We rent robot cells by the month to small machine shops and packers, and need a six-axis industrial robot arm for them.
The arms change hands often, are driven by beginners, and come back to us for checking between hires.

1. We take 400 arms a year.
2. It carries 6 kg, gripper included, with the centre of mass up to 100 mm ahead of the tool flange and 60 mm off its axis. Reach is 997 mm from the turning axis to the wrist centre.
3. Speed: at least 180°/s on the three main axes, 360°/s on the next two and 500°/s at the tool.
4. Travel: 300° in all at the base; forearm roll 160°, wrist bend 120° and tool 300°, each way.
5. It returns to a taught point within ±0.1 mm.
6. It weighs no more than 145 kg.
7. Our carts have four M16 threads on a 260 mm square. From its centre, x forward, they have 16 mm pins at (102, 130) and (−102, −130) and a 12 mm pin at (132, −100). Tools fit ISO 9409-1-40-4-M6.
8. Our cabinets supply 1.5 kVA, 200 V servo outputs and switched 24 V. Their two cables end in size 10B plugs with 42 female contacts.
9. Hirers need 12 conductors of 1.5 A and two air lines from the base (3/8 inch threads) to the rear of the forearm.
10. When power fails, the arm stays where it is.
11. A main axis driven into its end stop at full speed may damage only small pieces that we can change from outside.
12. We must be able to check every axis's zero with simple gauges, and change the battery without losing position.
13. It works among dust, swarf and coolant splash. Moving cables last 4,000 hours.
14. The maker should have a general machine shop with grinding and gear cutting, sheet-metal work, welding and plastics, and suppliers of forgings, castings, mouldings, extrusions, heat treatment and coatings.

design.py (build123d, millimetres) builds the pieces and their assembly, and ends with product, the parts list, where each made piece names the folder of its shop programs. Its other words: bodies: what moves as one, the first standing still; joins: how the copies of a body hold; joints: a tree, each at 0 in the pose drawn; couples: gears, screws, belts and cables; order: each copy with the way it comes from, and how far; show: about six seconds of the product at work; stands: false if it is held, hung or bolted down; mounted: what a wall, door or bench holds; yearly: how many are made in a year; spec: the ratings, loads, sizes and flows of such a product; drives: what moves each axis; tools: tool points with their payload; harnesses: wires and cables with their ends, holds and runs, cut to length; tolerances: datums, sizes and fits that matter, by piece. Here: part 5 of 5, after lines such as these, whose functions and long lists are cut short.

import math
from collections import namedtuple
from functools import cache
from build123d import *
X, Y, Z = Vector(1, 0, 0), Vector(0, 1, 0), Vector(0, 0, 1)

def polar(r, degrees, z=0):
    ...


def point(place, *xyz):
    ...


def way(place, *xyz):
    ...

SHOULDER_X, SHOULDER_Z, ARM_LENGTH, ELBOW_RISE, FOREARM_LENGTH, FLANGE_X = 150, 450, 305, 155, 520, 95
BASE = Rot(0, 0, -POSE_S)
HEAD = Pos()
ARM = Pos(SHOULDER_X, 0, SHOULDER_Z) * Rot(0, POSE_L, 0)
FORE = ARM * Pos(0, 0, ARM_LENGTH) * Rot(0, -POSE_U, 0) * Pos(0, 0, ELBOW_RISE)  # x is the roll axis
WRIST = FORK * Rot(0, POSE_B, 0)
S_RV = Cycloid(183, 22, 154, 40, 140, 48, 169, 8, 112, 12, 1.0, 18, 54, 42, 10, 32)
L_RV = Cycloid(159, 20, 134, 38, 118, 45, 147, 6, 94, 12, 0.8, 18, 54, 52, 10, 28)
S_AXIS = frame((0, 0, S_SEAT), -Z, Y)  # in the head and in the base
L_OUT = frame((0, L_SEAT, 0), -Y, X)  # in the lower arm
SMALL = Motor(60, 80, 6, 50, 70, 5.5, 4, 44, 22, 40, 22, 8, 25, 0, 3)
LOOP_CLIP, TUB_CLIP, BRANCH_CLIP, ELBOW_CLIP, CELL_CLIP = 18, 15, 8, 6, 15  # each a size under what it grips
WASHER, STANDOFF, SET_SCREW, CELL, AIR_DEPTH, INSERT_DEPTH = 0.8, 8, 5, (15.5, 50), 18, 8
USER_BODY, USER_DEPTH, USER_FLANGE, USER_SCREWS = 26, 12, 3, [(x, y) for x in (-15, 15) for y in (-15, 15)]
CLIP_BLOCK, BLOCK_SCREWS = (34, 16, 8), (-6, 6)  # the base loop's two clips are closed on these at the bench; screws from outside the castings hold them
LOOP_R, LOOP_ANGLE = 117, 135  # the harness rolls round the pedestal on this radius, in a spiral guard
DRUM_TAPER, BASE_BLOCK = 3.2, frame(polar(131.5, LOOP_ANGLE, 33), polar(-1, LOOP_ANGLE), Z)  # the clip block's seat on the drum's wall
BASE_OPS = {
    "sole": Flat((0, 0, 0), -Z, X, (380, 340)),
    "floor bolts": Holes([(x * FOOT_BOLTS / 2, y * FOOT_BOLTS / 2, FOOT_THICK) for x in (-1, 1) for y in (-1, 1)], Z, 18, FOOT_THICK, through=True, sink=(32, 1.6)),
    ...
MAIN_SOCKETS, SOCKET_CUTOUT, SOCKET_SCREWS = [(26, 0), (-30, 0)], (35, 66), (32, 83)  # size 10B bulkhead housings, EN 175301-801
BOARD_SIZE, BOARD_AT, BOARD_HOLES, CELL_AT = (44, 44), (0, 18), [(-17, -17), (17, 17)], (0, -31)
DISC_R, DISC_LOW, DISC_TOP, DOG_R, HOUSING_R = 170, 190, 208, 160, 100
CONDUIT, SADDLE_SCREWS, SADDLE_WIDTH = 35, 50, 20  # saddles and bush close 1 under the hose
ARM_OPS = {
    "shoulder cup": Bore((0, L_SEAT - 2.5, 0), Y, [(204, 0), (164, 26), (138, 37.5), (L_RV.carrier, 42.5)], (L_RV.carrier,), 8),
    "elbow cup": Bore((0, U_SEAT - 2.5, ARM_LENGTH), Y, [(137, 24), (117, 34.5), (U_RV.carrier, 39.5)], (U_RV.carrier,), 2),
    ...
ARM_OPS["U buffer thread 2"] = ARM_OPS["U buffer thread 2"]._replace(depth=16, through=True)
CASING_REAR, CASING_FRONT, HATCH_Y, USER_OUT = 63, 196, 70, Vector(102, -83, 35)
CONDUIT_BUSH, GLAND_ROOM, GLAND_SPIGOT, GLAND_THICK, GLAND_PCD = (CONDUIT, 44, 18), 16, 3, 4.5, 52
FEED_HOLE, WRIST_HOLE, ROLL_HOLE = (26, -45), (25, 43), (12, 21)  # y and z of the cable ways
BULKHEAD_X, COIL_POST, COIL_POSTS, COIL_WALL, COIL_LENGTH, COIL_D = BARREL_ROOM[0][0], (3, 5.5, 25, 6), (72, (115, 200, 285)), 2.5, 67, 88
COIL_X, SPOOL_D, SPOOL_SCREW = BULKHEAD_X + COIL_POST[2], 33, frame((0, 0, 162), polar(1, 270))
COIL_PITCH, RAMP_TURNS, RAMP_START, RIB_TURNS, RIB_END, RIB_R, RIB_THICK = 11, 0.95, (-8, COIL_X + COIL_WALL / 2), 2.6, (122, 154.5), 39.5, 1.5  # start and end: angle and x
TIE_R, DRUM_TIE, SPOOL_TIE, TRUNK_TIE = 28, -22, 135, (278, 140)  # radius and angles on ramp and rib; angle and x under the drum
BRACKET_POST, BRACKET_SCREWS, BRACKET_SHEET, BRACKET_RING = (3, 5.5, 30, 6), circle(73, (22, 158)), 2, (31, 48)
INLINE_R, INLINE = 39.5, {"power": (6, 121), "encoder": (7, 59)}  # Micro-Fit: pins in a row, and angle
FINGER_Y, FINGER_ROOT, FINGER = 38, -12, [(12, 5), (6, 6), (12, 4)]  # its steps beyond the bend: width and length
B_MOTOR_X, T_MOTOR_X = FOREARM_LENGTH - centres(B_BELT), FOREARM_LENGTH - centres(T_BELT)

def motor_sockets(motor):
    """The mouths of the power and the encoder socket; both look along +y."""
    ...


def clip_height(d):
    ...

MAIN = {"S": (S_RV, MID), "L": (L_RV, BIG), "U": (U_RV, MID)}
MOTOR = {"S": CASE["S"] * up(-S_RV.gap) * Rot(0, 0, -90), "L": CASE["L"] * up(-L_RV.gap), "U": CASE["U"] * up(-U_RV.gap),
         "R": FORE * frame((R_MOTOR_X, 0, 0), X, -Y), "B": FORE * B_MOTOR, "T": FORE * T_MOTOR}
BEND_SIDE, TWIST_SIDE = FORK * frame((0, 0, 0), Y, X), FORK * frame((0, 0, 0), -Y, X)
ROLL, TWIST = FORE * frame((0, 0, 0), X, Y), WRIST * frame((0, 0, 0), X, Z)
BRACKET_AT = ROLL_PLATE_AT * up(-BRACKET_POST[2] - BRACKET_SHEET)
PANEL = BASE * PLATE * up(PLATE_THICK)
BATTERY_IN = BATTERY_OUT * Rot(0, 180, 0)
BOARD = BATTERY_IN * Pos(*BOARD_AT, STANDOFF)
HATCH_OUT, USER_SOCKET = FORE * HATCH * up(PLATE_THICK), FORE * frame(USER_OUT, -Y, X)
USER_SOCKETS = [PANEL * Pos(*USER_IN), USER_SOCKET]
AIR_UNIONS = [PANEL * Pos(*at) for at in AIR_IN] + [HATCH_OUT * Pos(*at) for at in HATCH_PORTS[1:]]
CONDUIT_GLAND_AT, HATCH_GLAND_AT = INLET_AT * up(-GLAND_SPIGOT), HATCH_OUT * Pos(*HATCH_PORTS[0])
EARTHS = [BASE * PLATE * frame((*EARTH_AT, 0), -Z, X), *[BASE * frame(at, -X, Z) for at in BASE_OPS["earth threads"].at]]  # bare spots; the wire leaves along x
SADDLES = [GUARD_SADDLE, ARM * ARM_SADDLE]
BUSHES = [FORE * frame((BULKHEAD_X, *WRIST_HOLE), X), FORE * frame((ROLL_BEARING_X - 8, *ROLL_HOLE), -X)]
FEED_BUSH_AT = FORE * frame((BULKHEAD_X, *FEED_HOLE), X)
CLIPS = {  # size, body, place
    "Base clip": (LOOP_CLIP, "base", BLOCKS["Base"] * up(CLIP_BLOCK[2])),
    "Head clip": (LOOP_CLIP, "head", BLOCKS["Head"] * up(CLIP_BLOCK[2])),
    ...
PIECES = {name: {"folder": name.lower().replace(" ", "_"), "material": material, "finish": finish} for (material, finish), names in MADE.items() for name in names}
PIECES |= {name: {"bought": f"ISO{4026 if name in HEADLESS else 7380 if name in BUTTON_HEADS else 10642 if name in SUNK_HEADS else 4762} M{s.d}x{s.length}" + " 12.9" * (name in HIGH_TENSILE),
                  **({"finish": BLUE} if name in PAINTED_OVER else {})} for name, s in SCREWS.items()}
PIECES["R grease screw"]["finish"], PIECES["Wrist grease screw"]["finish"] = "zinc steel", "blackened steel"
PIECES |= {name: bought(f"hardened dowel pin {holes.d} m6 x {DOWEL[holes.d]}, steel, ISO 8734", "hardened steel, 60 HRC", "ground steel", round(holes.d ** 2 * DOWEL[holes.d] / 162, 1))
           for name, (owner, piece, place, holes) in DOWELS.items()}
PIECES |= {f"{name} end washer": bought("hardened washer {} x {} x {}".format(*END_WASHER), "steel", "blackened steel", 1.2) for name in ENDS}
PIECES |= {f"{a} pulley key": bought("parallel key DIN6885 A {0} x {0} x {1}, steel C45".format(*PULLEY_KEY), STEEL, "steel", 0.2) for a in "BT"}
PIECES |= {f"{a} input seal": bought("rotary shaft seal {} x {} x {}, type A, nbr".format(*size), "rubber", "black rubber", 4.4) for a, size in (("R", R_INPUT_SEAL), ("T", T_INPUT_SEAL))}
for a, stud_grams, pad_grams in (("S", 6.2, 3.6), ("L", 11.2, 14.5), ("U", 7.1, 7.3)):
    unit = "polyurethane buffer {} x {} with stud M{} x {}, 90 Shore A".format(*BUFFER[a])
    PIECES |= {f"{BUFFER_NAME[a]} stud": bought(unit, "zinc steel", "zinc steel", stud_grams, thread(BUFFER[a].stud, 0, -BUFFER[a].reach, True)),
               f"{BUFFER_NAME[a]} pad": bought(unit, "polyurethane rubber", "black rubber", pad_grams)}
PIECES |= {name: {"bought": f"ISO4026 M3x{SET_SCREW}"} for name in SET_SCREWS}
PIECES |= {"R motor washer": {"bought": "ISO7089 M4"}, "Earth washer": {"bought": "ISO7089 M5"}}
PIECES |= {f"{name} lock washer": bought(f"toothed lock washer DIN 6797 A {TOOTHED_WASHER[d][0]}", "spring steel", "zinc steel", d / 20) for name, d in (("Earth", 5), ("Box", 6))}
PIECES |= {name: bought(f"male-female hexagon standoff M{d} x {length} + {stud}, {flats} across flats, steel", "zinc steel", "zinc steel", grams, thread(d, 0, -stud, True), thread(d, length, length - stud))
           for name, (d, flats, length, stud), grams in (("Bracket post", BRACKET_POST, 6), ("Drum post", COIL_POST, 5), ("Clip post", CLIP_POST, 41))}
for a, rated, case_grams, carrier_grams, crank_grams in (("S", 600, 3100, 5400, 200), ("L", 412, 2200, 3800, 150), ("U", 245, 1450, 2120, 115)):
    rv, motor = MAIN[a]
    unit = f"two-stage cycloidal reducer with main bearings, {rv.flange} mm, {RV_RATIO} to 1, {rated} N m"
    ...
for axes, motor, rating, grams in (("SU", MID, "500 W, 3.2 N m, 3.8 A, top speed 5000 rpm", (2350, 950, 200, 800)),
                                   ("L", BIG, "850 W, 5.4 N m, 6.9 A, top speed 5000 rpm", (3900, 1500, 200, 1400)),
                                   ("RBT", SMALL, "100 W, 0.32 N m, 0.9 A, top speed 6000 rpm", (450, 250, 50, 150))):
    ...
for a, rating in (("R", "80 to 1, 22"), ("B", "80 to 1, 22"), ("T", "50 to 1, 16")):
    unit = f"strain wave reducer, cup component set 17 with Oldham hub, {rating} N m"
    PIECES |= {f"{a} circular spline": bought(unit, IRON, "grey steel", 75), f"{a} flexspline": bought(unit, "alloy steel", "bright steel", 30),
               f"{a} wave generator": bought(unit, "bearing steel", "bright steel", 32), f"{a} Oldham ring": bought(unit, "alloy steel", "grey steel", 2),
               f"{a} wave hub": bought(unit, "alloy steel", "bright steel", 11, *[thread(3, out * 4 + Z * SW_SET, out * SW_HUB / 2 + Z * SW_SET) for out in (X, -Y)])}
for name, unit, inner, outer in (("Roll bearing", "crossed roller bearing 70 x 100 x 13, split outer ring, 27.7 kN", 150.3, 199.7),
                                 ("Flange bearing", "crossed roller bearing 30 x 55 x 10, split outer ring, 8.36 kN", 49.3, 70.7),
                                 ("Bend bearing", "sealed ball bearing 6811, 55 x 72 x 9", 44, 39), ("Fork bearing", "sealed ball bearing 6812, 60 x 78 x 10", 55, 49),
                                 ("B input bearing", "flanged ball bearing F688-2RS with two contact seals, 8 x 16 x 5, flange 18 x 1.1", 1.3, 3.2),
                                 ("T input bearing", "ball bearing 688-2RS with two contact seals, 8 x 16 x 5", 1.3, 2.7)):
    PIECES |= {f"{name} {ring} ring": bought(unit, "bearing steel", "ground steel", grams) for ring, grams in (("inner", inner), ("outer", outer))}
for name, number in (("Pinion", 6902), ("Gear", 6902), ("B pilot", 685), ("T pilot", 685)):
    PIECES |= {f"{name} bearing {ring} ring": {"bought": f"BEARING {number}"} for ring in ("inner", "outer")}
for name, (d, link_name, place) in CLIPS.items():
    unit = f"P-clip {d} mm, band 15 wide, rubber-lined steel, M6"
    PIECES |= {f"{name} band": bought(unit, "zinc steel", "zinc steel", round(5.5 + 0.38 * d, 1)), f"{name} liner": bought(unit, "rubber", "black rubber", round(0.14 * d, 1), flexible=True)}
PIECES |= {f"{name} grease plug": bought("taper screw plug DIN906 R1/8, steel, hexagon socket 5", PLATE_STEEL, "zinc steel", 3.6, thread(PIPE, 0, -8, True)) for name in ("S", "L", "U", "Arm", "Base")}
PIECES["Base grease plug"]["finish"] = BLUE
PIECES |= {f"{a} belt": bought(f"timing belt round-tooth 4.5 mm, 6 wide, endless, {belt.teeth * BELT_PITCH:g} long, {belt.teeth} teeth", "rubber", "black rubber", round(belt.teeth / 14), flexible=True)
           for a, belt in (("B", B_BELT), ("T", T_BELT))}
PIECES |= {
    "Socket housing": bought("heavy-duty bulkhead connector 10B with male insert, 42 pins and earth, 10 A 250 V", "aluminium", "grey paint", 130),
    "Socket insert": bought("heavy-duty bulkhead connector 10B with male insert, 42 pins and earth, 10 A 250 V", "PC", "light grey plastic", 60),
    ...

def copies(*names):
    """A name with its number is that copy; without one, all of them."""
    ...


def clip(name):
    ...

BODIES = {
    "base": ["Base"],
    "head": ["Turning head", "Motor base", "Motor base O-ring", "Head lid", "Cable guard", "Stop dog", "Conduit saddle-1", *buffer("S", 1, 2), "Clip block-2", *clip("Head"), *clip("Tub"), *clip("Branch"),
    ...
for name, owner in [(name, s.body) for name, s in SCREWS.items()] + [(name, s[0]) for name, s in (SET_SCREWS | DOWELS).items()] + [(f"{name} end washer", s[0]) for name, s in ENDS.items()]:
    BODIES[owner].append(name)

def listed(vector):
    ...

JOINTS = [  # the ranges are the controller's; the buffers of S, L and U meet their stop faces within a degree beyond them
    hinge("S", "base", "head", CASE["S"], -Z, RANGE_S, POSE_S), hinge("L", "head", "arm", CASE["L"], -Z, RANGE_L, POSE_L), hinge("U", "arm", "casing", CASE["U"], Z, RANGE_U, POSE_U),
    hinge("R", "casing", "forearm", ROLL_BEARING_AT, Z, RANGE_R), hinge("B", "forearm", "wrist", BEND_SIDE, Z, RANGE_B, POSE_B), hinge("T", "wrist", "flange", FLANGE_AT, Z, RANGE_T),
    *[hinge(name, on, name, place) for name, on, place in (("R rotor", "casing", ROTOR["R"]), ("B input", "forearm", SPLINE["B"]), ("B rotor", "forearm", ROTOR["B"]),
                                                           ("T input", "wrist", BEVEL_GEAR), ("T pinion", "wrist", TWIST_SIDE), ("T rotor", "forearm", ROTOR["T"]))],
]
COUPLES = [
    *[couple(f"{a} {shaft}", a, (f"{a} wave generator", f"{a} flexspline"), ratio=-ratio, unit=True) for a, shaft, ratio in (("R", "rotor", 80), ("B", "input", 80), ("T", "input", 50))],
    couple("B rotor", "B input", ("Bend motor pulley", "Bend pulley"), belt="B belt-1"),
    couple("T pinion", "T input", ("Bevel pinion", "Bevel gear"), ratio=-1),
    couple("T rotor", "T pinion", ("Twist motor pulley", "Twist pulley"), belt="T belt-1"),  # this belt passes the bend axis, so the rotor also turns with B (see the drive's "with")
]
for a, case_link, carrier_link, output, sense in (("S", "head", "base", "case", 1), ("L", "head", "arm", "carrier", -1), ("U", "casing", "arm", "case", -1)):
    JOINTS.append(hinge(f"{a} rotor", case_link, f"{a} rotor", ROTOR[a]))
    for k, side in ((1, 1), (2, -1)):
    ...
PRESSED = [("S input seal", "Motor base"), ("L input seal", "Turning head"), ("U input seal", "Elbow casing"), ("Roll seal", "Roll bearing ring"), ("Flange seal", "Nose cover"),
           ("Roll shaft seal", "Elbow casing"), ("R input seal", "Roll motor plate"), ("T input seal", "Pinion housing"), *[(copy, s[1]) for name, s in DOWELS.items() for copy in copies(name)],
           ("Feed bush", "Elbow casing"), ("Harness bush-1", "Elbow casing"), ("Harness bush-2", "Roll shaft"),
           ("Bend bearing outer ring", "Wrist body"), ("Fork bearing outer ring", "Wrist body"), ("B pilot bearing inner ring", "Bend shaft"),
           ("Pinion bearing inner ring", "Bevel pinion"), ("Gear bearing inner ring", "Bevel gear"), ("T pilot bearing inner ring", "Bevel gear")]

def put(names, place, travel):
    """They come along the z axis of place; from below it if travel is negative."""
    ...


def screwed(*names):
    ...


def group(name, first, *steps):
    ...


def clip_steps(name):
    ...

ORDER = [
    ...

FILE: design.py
    put(["User socket-2", "Socket cap-2"], USER_SOCKET, 20), *screwed("Elbow socket screw"),
    group("hatch", ["Casing hatch"], put(["Hatch gland", "Hatch bush"], HATCH_OUT, 30), put("Gland nut", HATCH_OUT, -20),
          put(["Air union-3", "Air union-4"], HATCH_OUT, 30), put(["Union nut-3", "Union nut-4"], HATCH_OUT, -20)),
    put("@hatch", HATCH_OUT, 30), *screwed("Hatch screw"), *clip_steps("Elbow"),
    group("connector plate", ["Connector plate"], *[put([f"Socket housing-{k}", f"Socket insert-{k}"], PANEL, 20) for k in (1, 2)], *screwed("Socket screw"),
          put(["User socket-1", "Socket cap-1"], PANEL, 20), *screwed("Base socket screw"), put(["Air union-1", "Air union-2"], PANEL, 30),
          put(["Union nut-1", "Union nut-2", "Earth washer-1"], PANEL, -20), put("Earth lock washer-1", PANEL, -20), *screwed("Earth screw")),
    put("@connector plate", PANEL, 30), *screwed("Connector plate screw"),
    group("battery plate", ["Battery plate"], put("Standoff", BOARD, 20), put("Battery board", BOARD, 20), *screwed("Board screw"), put(clip("Battery"), BOARD, 30),
          put("Battery", BOARD * Rot(0, 90, 0), 60), *screwed("Battery clip screw")),
    put("@battery plate", PANEL, 30), *screwed("Battery plate screw"),
    put("Head lid", HEAD, 20), *screwed("Lid screw"), put("Rear cover", ROLL, -125), *screwed("Rear cover screw"),
    put("Side cover-1", BEND_SIDE, 30), *screwed("B cover screw"), put("Side cover-2", TWIST_SIDE, 30), *screwed("T cover screw"),
]


# ================================================================ Wiring
# The cabinet (three-phase 200 V, 1.5 kVA), with the breaker and each rail's fuse, is left out; all rails enter by the two heavy-duty sockets on the connector plate.
#   Motors    200 V from one servo amplifier each: S and U 3.8 A, L 6.9 A, R, B and T 0.9 A; three phases and earth from the power socket.
#   Brakes    24 V, 0.5 A on S, L, U and 0.3 A on R, B, T, from the brake outputs; two wires each beside the motor's phases.
#   Encoders  5 V, 0.15 A and a serial pair each, from the axis board; one screened cable of two twisted pairs each, from the encoder socket
#             right to the encoder; the screen (FG) has its own pin in every plug.
#   Backup    3.6 V, under 1 mA, from the battery through a 125 mA fuse and a diode on the battery board; two wires to each encoder.
#   User      16 conductors of 2 A and earth, and two 6 mm air lines, from the connector plate to the elbow casing.
# The stop buttons on cabinet and pendant drop the contactors ahead of the amplifiers and the 24 V, so that all brakes close.
# Earth goes to a locked screw of its own on the base, and a strap from a second one to the connector plate. It comes in by the power socket's leading contact, here called pin 42
# In the two loops on the lower arm the leads lie loose in a smooth, soft hose, so that each finds its own bend.

def end(on, by, place, at=(0, 0, 0), out=Z, **more):
    return {"on": on, "by": by, "at": listed(point(place, at)), "out": listed(way(place, out)), **more}


def hold(by, place, at=(0, 0, 0), along=Y, **more):
    return {**({"by": by} if by else {}), "at": listed(point(place, at)), "along": listed(way(place, along)), **more}


def tie(on, place, at, along, **more):
    return hold(None, place, at, along, tie=on, **more)


def via(place, *points):
    return [listed(point(place, p)) for p in points]


def motor_ends(a):
    motor = MAIN[a][1] if a in MAIN else SMALL
    plugs = ("M17 6", "M12 8") if a in MAIN else ("Micro-Fit 2x3", "Micro-Fit 2x4")
    return {f"{a} {kind}": end(f"{a} motor {'stator' if plug == 'M17 6' else 'encoder'}-1", plug, MOTOR[a], mouth, Y, row=listed(way(MOTOR[a], X)), keyed="label and lead length")
            for kind, plug, mouth in zip(("power", "encoder"), plugs, motor_sockets(motor))}


def power_wires(a, start, finish, first=0, last=0):
    size, amps, brake = {"S": ("AWG20", 3.8, 0.5), "L": ("AWG18", 6.9, 0.5), "U": ("AWG20", 3.8, 0.5)}.get(a, ("AWG24", 0.9, 0.3))
    leads = [("U", f"{size} red", amps), ("V", f"{size} white", amps), ("W", f"{size} blue", amps), ("PE", f"{size} green-yellow", 0), ("BK+", "AWG26 yellow", brake), ("BK-", "AWG26 black", brake)]
    return [[f"{a}_{net}", f"{start}.{first + k + 1}", f"{finish}.{last + k + 1}", f"{wire} PTFE", load] for k, (net, wire, load) in enumerate(leads)]


def encoder_cable(a, size, d, start, finish, pins, shift=0):
    return {"kind": f"4x{size} screened robot cable, twisted pairs", "d": d, "from": start, "to": finish,
            "cores": [[f"{a}_{net}", str(pin), str(last + shift), colour, amps] for pin, last, (net, colour, amps) in zip(pins, ENCODER_PINS, ENCODER_CORES)]}


def inline_ends(own, out, other):
    """B and T share one power plug and one encoder plug, of unlike sizes, so that none can be mated wrongly."""
    return {f"{own} {name}": end("Plug bracket-1", f"Micro-Fit 2x{pins}", BRACKET_AT, polar(INLINE_R, angle, BRACKET_SHEET / 2), out, row=listed(way(ROLL, polar(1, angle + 90))), mates=f"{other} {name}")
            for name, (pins, angle) in INLINE.items()}


def earth_end(screw, spot):
    return end(screw, "ring M5", spot, out=X, row=listed(way(spot, Z)))


def user_wires(start, finish):
    return [[f"USER{k}", f"{start}.{k}", f"{finish}.{k}", "AWG24 white PTFE", 2] for k in range(1, 17)] + [["USER_PE", f"{start}.17", f"{finish}.17", "AWG24 green-yellow PTFE"]]


ENCODER_CORES, ENCODER_PINS = [("5V", "red", 0.15), ("0V", "black", 0.15), ("D+", "blue", 0.01), ("D-", "white", 0.01), ("FG", "screen", 0)], (1, 2, 3, 4, 7)
BACKUP_CORES = [("BAT", "orange", 0.001), ("GND", "grey", 0.001)]
PLUGGED = {**{a: (a, 0) for a in "SLUR"}, "B": ("wrist", 0), "T": ("wrist", 1)}  # the plugs by which each axis leaves the main harness, and its row in them
LOOP_LOW, LOOP_HIGH = BASE_BLOCK.position.Z, DISC_LOW - CLIP_BLOCK[2] - clip_height(LOOP_CLIP)
ROLLING_LOOP = [polar(LOOP_R, a, z) for a, z in ((75, LOOP_LOW), (45, LOOP_LOW), (15, LOOP_LOW), (-13, 52), (-24, 101), (-13, 150), (15, LOOP_HIGH), (50, LOOP_HIGH), (85, LOOP_HIGH), (115, LOOP_HIGH))]
SERVICE_LOOP = [(-104, 30, 31), (-102, -20, 36), (-102, -50, 68), (-112, -22, 102), (-142, 8, 88)]  # lies in the neck, and lets the connector plate come 150 off the box
# R winds the wrist harness up or out by half a turn, like a clock spring: from a radius of 30 to 26 or 35, so that it bends a little and hardly twists
WRIST_BUNDLE, TRUNK_BUNDLE = 8.6, 16
COIL_FROM, COIL_TO, COIL_SWEEP = COIL_X + COIL_WALL + WRIST_BUNDLE / 2, RIB_END[1] - COIL_PITCH / 2, SPOOL_TIE - DRUM_TIE - 4 * 360
WRIST_COIL = [polar(TIE_R, DRUM_TIE + COIL_SWEEP * k / 28, COIL_FROM + (COIL_TO - COIL_FROM) * k / 28) for k in range(1, 28)]

HARNESSES = [
    {"name": "Wrist", "after": "Forearm bolt-1",
     "ends": {**motor_ends("B"), **motor_ends("T"), **inline_ends("rear", Z, "Main.wrist")},
     "holds": {"bulkhead": hold("Harness bush-1", BUSHES[0], (0, 0, -6), Z), "shaft": hold("Harness bush-2", BUSHES[1], (0, 0, -6), Z),
               "drum": tie("Coil drum-1", ROLL, polar(TIE_R, DRUM_TIE, COIL_FROM), polar(math.tau * TIE_R, DRUM_TIE - 90, COIL_PITCH)),
               "spool": tie("Coil spool-1", ROLL, polar(TIE_R, SPOOL_TIE, COIL_TO), polar(math.tau * TIE_R, SPOOL_TIE - 90, COIL_PITCH), after="Spool screw-1"),  # looped on first, drawn up by its tail
               "rear": hold(None, FORE, (CASING_REAR - 5, *WRIST_HOLE), X), "root": hold(None, FORE, (222, 6, 14), X)},
     "runs": [["rear power", 72, *via(FORE, (28, -12, 36), (36, 12, 39), (48, 24, 43)), "rear"], ["rear encoder", 42, "rear", 14, "bulkhead"],
              {"via": ["bulkhead", 80, *via(FORE, (101, 29, 30)), "drum"], "cover": "braid"},
              {"via": ["drum", 670, *via(ROLL, *WRIST_COIL), "spool"], "cover": "braid"},
              {"via": ["spool", 54, *via(ROLL, polar(24, 88, 156)), "shaft"], "cover": "braid"}, ["shaft", 45, "root"],
              ["root", 68, *via(FORE, (245, -18, -4)), "B power"], ["root", 66, *via(FORE, (245, -18, 8)), "B encoder"],
              ["root", 150, *via(FORE, (252, 8, 26), (B_MOTOR_X, 10, 34), (326, 18, 22)), "T power"],
              ["root", 165, *via(FORE, (252, 8, -22), (B_MOTOR_X, 10, -34), (326, 18, -22)), "T encoder"]],
     "wires": [wire for row, a in enumerate("BT") for wire in power_wires(a, "rear power", f"{a} power", 6 * row)]
              + [[net, f"rear encoder.{7 * row + j + 5}", f"{a} encoder.{j + 5}", f"AWG28 {colour} PTFE", amps] for row, a in enumerate("BT") for j, (net, colour, amps) in enumerate(BACKUP_CORES)],
     "cables": [encoder_cable(a, 0.08, 3, "rear encoder", f"{a} encoder", [7 * row + pin for pin in ENCODER_PINS]) for row, a in enumerate("BT")]},
    {"name": "Main", "after": "@Head clip",
     "ends": {**{kind: end(f"Socket housing-{k}", "heavy-duty 42", PANEL, (*at, -INSERT_DEPTH), -Z, drawn=f"Socket insert-{k}", fitted_in_place=True, amps=10, keyed="coding pins")
                 for k, kind, at in zip((1, 2), ("encoders", "power"), MAIN_SOCKETS)},
              "earth": earth_end("Base earth screw-1", EARTHS[1]),
              "backup": {"board": "Battery board-1", "ref": "J3"},
              **{name: end(on, "M23 17", USER_SOCKETS[k], (0, 0, -USER_DEPTH), -Z, drawn=f"User socket-{k + 1}", fitted_in_place=True, amps=5)
                 for k, (name, on) in enumerate((("user in", "Connector plate-1"), ("user out", "Elbow casing-1")))},
              **{f"air {k + 1}": end(f"Air union-{k + 1}", "fitting", place, (0, 0, -AIR_DEPTH), -Z) for k, place in enumerate(AIR_UNIONS)},
              **motor_ends("S"), **motor_ends("L"), **motor_ends("U"), **motor_ends("R"),
              **inline_ends("wrist", -Z, "Wrist.rear")},
     "holds": {"box": hold(None, BASE, (-172, 16, 59), (5, 2, -1)),
               **{name.lower(): hold(f"{name} clip liner-1", CLIPS[f"{name} clip"][2], (0, 0, clip_height(CLIPS[f"{name} clip"][0]))) for name in ("Base", "Head", "Tub", "Branch")},
               "rise": hold("Guard clip liner-1", CLIPS["Guard clip"][2], (0, 0, clip_height(TUB_CLIP))),
               "guard": hold("Conduit saddle-1", SADDLES[0], (0, 0, CONDUIT / 2)), "arm": hold("Conduit saddle-2", SADDLES[1], (0, 0, CONDUIT / 2)),
               "inlet": hold("Conduit bush-1", CONDUIT_GLAND_AT, (0, 0, -GLAND_ROOM / 2), Z), "feed": hold("Feed bush-1", FEED_BUSH_AT, (0, 0, -6), Z),
               "trunk": tie("Coil drum-1", ROLL, polar((COIL_D + TRUNK_BUNDLE) / 2, *TRUNK_TIE), polar(1, TRUNK_TIE[0] + 90, -0.3), after="Drum screw-1"),  # looped on first, drawn up by its tail
               "finger": tie("Plug bracket-1", BRACKET_AT, (FINGER_Y, FINGER_ROOT - 2 * BRACKET_SHEET - 4.3, -BRACKET_SHEET - FINGER[0][1] - FINGER[1][1] / 2), Z),
               "hatch": hold("Hatch bush-1", HATCH_GLAND_AT, along=Z, after="@hatch"),
               "elbow": hold("Elbow clip liner-1", CLIPS["Elbow clip"][2], (0, 0, clip_height(ELBOW_CLIP)), after="Elbow clip screw-1")},
     "runs": [*[[name, length, "box"] for name, length in (("encoders", 95), ("power", 80), ("backup", 145), ("user in", 115), ("air 1", 90), ("air 2", 115))],
              ["earth", 230, *via(BASE, (-180, -52, 85), (-200, -30, 118), (-205, 30, 120), (-208, 60, 100), (-220, 42, 80)), "power"],
              {"via": ["base", 275, *via(BASE, *SERVICE_LOOP), "box"], "cover": "braid"}, {"via": ["base", 645, *via(HEAD, *ROLLING_LOOP), "head"], "cover": "spiral"},
              {"via": ["head", 192, *via(HEAD, polar(115, 157, 181), polar(118, 178, 202), polar(120, 200, 224)), "tub"], "cover": "braid"},
              {"via": ["tub", 107, *via(HEAD, (-55, -99, 226)), "rise", 77, "guard"], "cover": "braid"},
              {"via": ["head", 330, *via(HEAD, (-104, 48, 184), (-130, 18, 216), (-154, 36, 236), (-135, 80, 230), (-75, 90, 218)), "branch"], "cover": "sleeve"},
              {"via": ["branch", 220, *via(HEAD, (28, 112, 232), (28, 124, 272), (-10, 128, 290), (-45, 110, 288)), "S power"], "cover": "sleeve"},
              {"via": ["branch", 255, *via(HEAD, (32, 108, 240), (30, 108, 300), (-5, 108, 345), (-38, 88, 350)), "S encoder"], "cover": "sleeve"},
              {"via": ["branch", 225, *via(HEAD, (52, 105, 238), (80, 100, 310)), "L power"], "cover": "sleeve"},
              {"via": ["branch", 260, *via(HEAD, (60, 124, 240), (105, 160, 320)), "L encoder"], "cover": "sleeve"},
              {"via": ["guard", 336, *via(HEAD, (100, -122, 364), (128, -118, 407)), *via(ARM, (-6, -108, 12), (12, -96, 56), (10, -86, 103)), "arm"], "cover": f"sleeve {CONDUIT}"},
              {"via": ["arm", 425, *via(ARM, (-19, -94, 202), (-22, -120, 248), (-10, -151, 290), (19, -176, 328), (62, -181, 358), (107, -161, 378), (138, -119, 385)), "inlet"], "cover": f"sleeve {CONDUIT}"},
              ["inlet", 122, *via(FORE, (128, -49, -14), (134, -50, 10), (112, -48, 32)), "user out"],
              {"via": ["inlet", 90, *via(FORE, (118, -42, -35), (134, -22, -48)), "trunk"], "cover": "braid"},
              ["trunk", 100, *via(FORE, (108, 28, -44)), "air 3"], ["trunk", 133, *via(FORE, (108, 30, -44), (90, 34, -18)), "air 4"],
              ["trunk", 90, *via(FORE, (136, 40, -34)), "hatch"], ["trunk", 85, *via(FORE, (120, 30, -44)), "feed"],
              {"via": ["hatch", 320, *via(FORE, (125, 118, -44), (84, 112, -92), (66, 102, -138), (65, 100, -187), (42, 86, -230)), "elbow"], "cover": "grey sleeve"},
              {"via": ["elbow", 78, *via(FORE, (-36, 62, -250)), "U power"], "cover": "grey sleeve"},
              {"via": ["elbow", 105, *via(FORE, (-34, 90, -240)), "U encoder"], "cover": "grey sleeve"},
              ["feed", 121, *via(FORE, (18, 21, -45), (-15, 1, -48)), "R power"], ["feed", 125, *via(FORE, (18, 24, -48), (-14, 18, -50)), "R encoder"],
              {"via": ["feed", 80, "finger"], "cover": "sleeve"},
              {"via": ["finger", 135, *via(FORE, (-32, 36, -6), (-40, 14, 26), (-24, -14, 35)), "wrist power"], "cover": "sleeve"},
              {"via": ["finger", 98, *via(FORE, (-30, 36, 10)), "wrist encoder"], "cover": "sleeve"}],
     "wires": [wire for k, (a, (plug, row)) in enumerate(PLUGGED.items()) for wire in power_wires(a, "power", f"{plug} power", 6 * k, 6 * row)]
              + [[net, f"backup.{2 * k + j + 1}", f"{plug} encoder.{7 * row + j + 5}", f"AWG28 {colour} PTFE", amps]
                 for k, (plug, row) in enumerate(PLUGGED.values()) for j, (net, colour, amps) in enumerate(BACKUP_CORES)]
              + user_wires("user in", "user out") + [["PE", "power.42", "earth.1", "1.5 mm2 green-yellow"]],
     "cables": [encoder_cable(a, 0.14, 4, "encoders", f"{plug} encoder", range(5 * k + 1, 5 * k + 6), 7 * row) for k, (a, (plug, row)) in enumerate(PLUGGED.items())]
               + [{"kind": "PU hose 6x4", "d": 6, "from": f"air {k}", "to": f"air {k + 2}"} for k in (1, 2)]},
    {"name": "Earth strap", "after": "Base earth screw-2",
     "ends": {"base": earth_end("Base earth screw-2", EARTHS[2]), "plate": earth_end("Earth screw-1", EARTHS[0])},
     "runs": [["base", 240, *via(BASE, (-182, -36, 66), (-200, -62, 52), (-218, -60, 30), (-230, -10, 32)), "plate"]],
     "wires": [["PE", "base.1", "plate.1", "2.5 mm2 green-yellow"]]},
    {"name": "Battery lead", "after": "Battery clip screw-1",
     "ends": {"cell": end("Battery-1", "lead", BATTERY_IN, (CELL_AT[0] - CELL[1] / 2, CELL_AT[1], clip_height(CELL_CLIP) + 3), (-1, 0, 1)), "board": {"board": "Battery board-1", "ref": "J1"}},
     "runs": [["cell", 70, *via(BATTERY_IN, (-24, -20, 30), (-12, 2, 32)), "board"]],
     "wires": [["BAT1", "cell.1", "board.1", "AWG26 red", 0.001], ["GND", "cell.2", "board.2", "AWG26 black", 0.001]]},
]


def doweled_seat(axis, rv, dowel):
    """A carrier's seat is datum A and its pilot bore B; the dowel hole, reamed in the same set-up, is held to them."""
    wall = listed(point(axis, rv.carrier / 2, 0, rv.face - 0.7))
    return {"datums": [listed(point(axis, rv.carrier / 2 - 4, 0, rv.face)), wall],
            "features": [{"at": wall, "size": "H7", "position": 0.03}, {"at": listed(dowel.at[0] - dowel.out * 5), "size": "H7", "position": 0.02}]}


TOLERANCES = {"Base": doweled_seat(S_AXIS, S_RV, BASE_OPS["carrier dowel hole"]), "Lower arm": doweled_seat(L_OUT, L_RV, ARM_OPS["shoulder dowel hole"]),
              "together": [["Tool flange", "Output washer"]]}

product = {
    "name": "Six-axis industrial robot arm, 6 kg",
    "yearly": 400,
    "pieces": PIECES,
    "bodies": {name: copies(*names) for name, names in BODIES.items()},
    "joins": [[*copies(*pair), "press"] for pair in PRESSED] + [["Battery-1", "Battery clip liner-1", "clamp"]]
             + [[f"Trough {a}-1", f"Trough {b}-1", "weld"] for a, b in (("inner wall", "floor"), ("outer wall", "floor"), ("shelf", "outer wall"))],
    "joints": JOINTS,
    "couples": COUPLES,
    # Each rating is the lower of the reducer's own and what the motor gives through it.
    "drives": [{"joint": a, "by": [f"{a} motor stator-1", f"{a} motor rotor-1"], "rated": rated, "peak": peak, "speed": speed, "brake": True, **({"with": "B"} if a == "T" else {})}
               for a, rated, peak, speed in (("S", 305, 900, 220), ("L", 412, 1029, 200), ("U", 245, 612, 220), ("R", 17, 43, 410), ("B", 18, 43, 410), ("T", 11, 32, 610))],
    "tools": [{"on": "Tool flange-1", "at": listed(point(WRIST, FLANGE_X, 0, 0)), "payload_kg": 6}],
    "tolerances": TOLERANCES,
    "order": ORDER,
    "harnesses": HARNESSES,
    "show": [
        {"move": {"S": -70, "L": 62, "U": 14, "B": -36}, "seconds": 1.3},
        {"move": {"S": -70, "L": 82, "U": 10, "B": -60, "T": 90}, "seconds": 0.7},
        {"move": {"S": -30, "L": 35, "U": 30, "R": 90, "B": -130, "T": 200}, "seconds": 1.2},
        {"move": {"S": 60, "L": 70, "U": 25, "R": -95, "B": -50, "T": -170}, "seconds": 1.6},
        {"move": {"S": 0, "L": 0, "U": 0, "R": 0, "B": 0, "T": 0}, "seconds": 1.2},
    ],
    "stands": False,
    "mounted": ["Base-1"],
    "spec": {"grams": 130000, "mates": [["Tool flange-1", "PCD 40"], ["Base-1", "holes 260"]]},
}
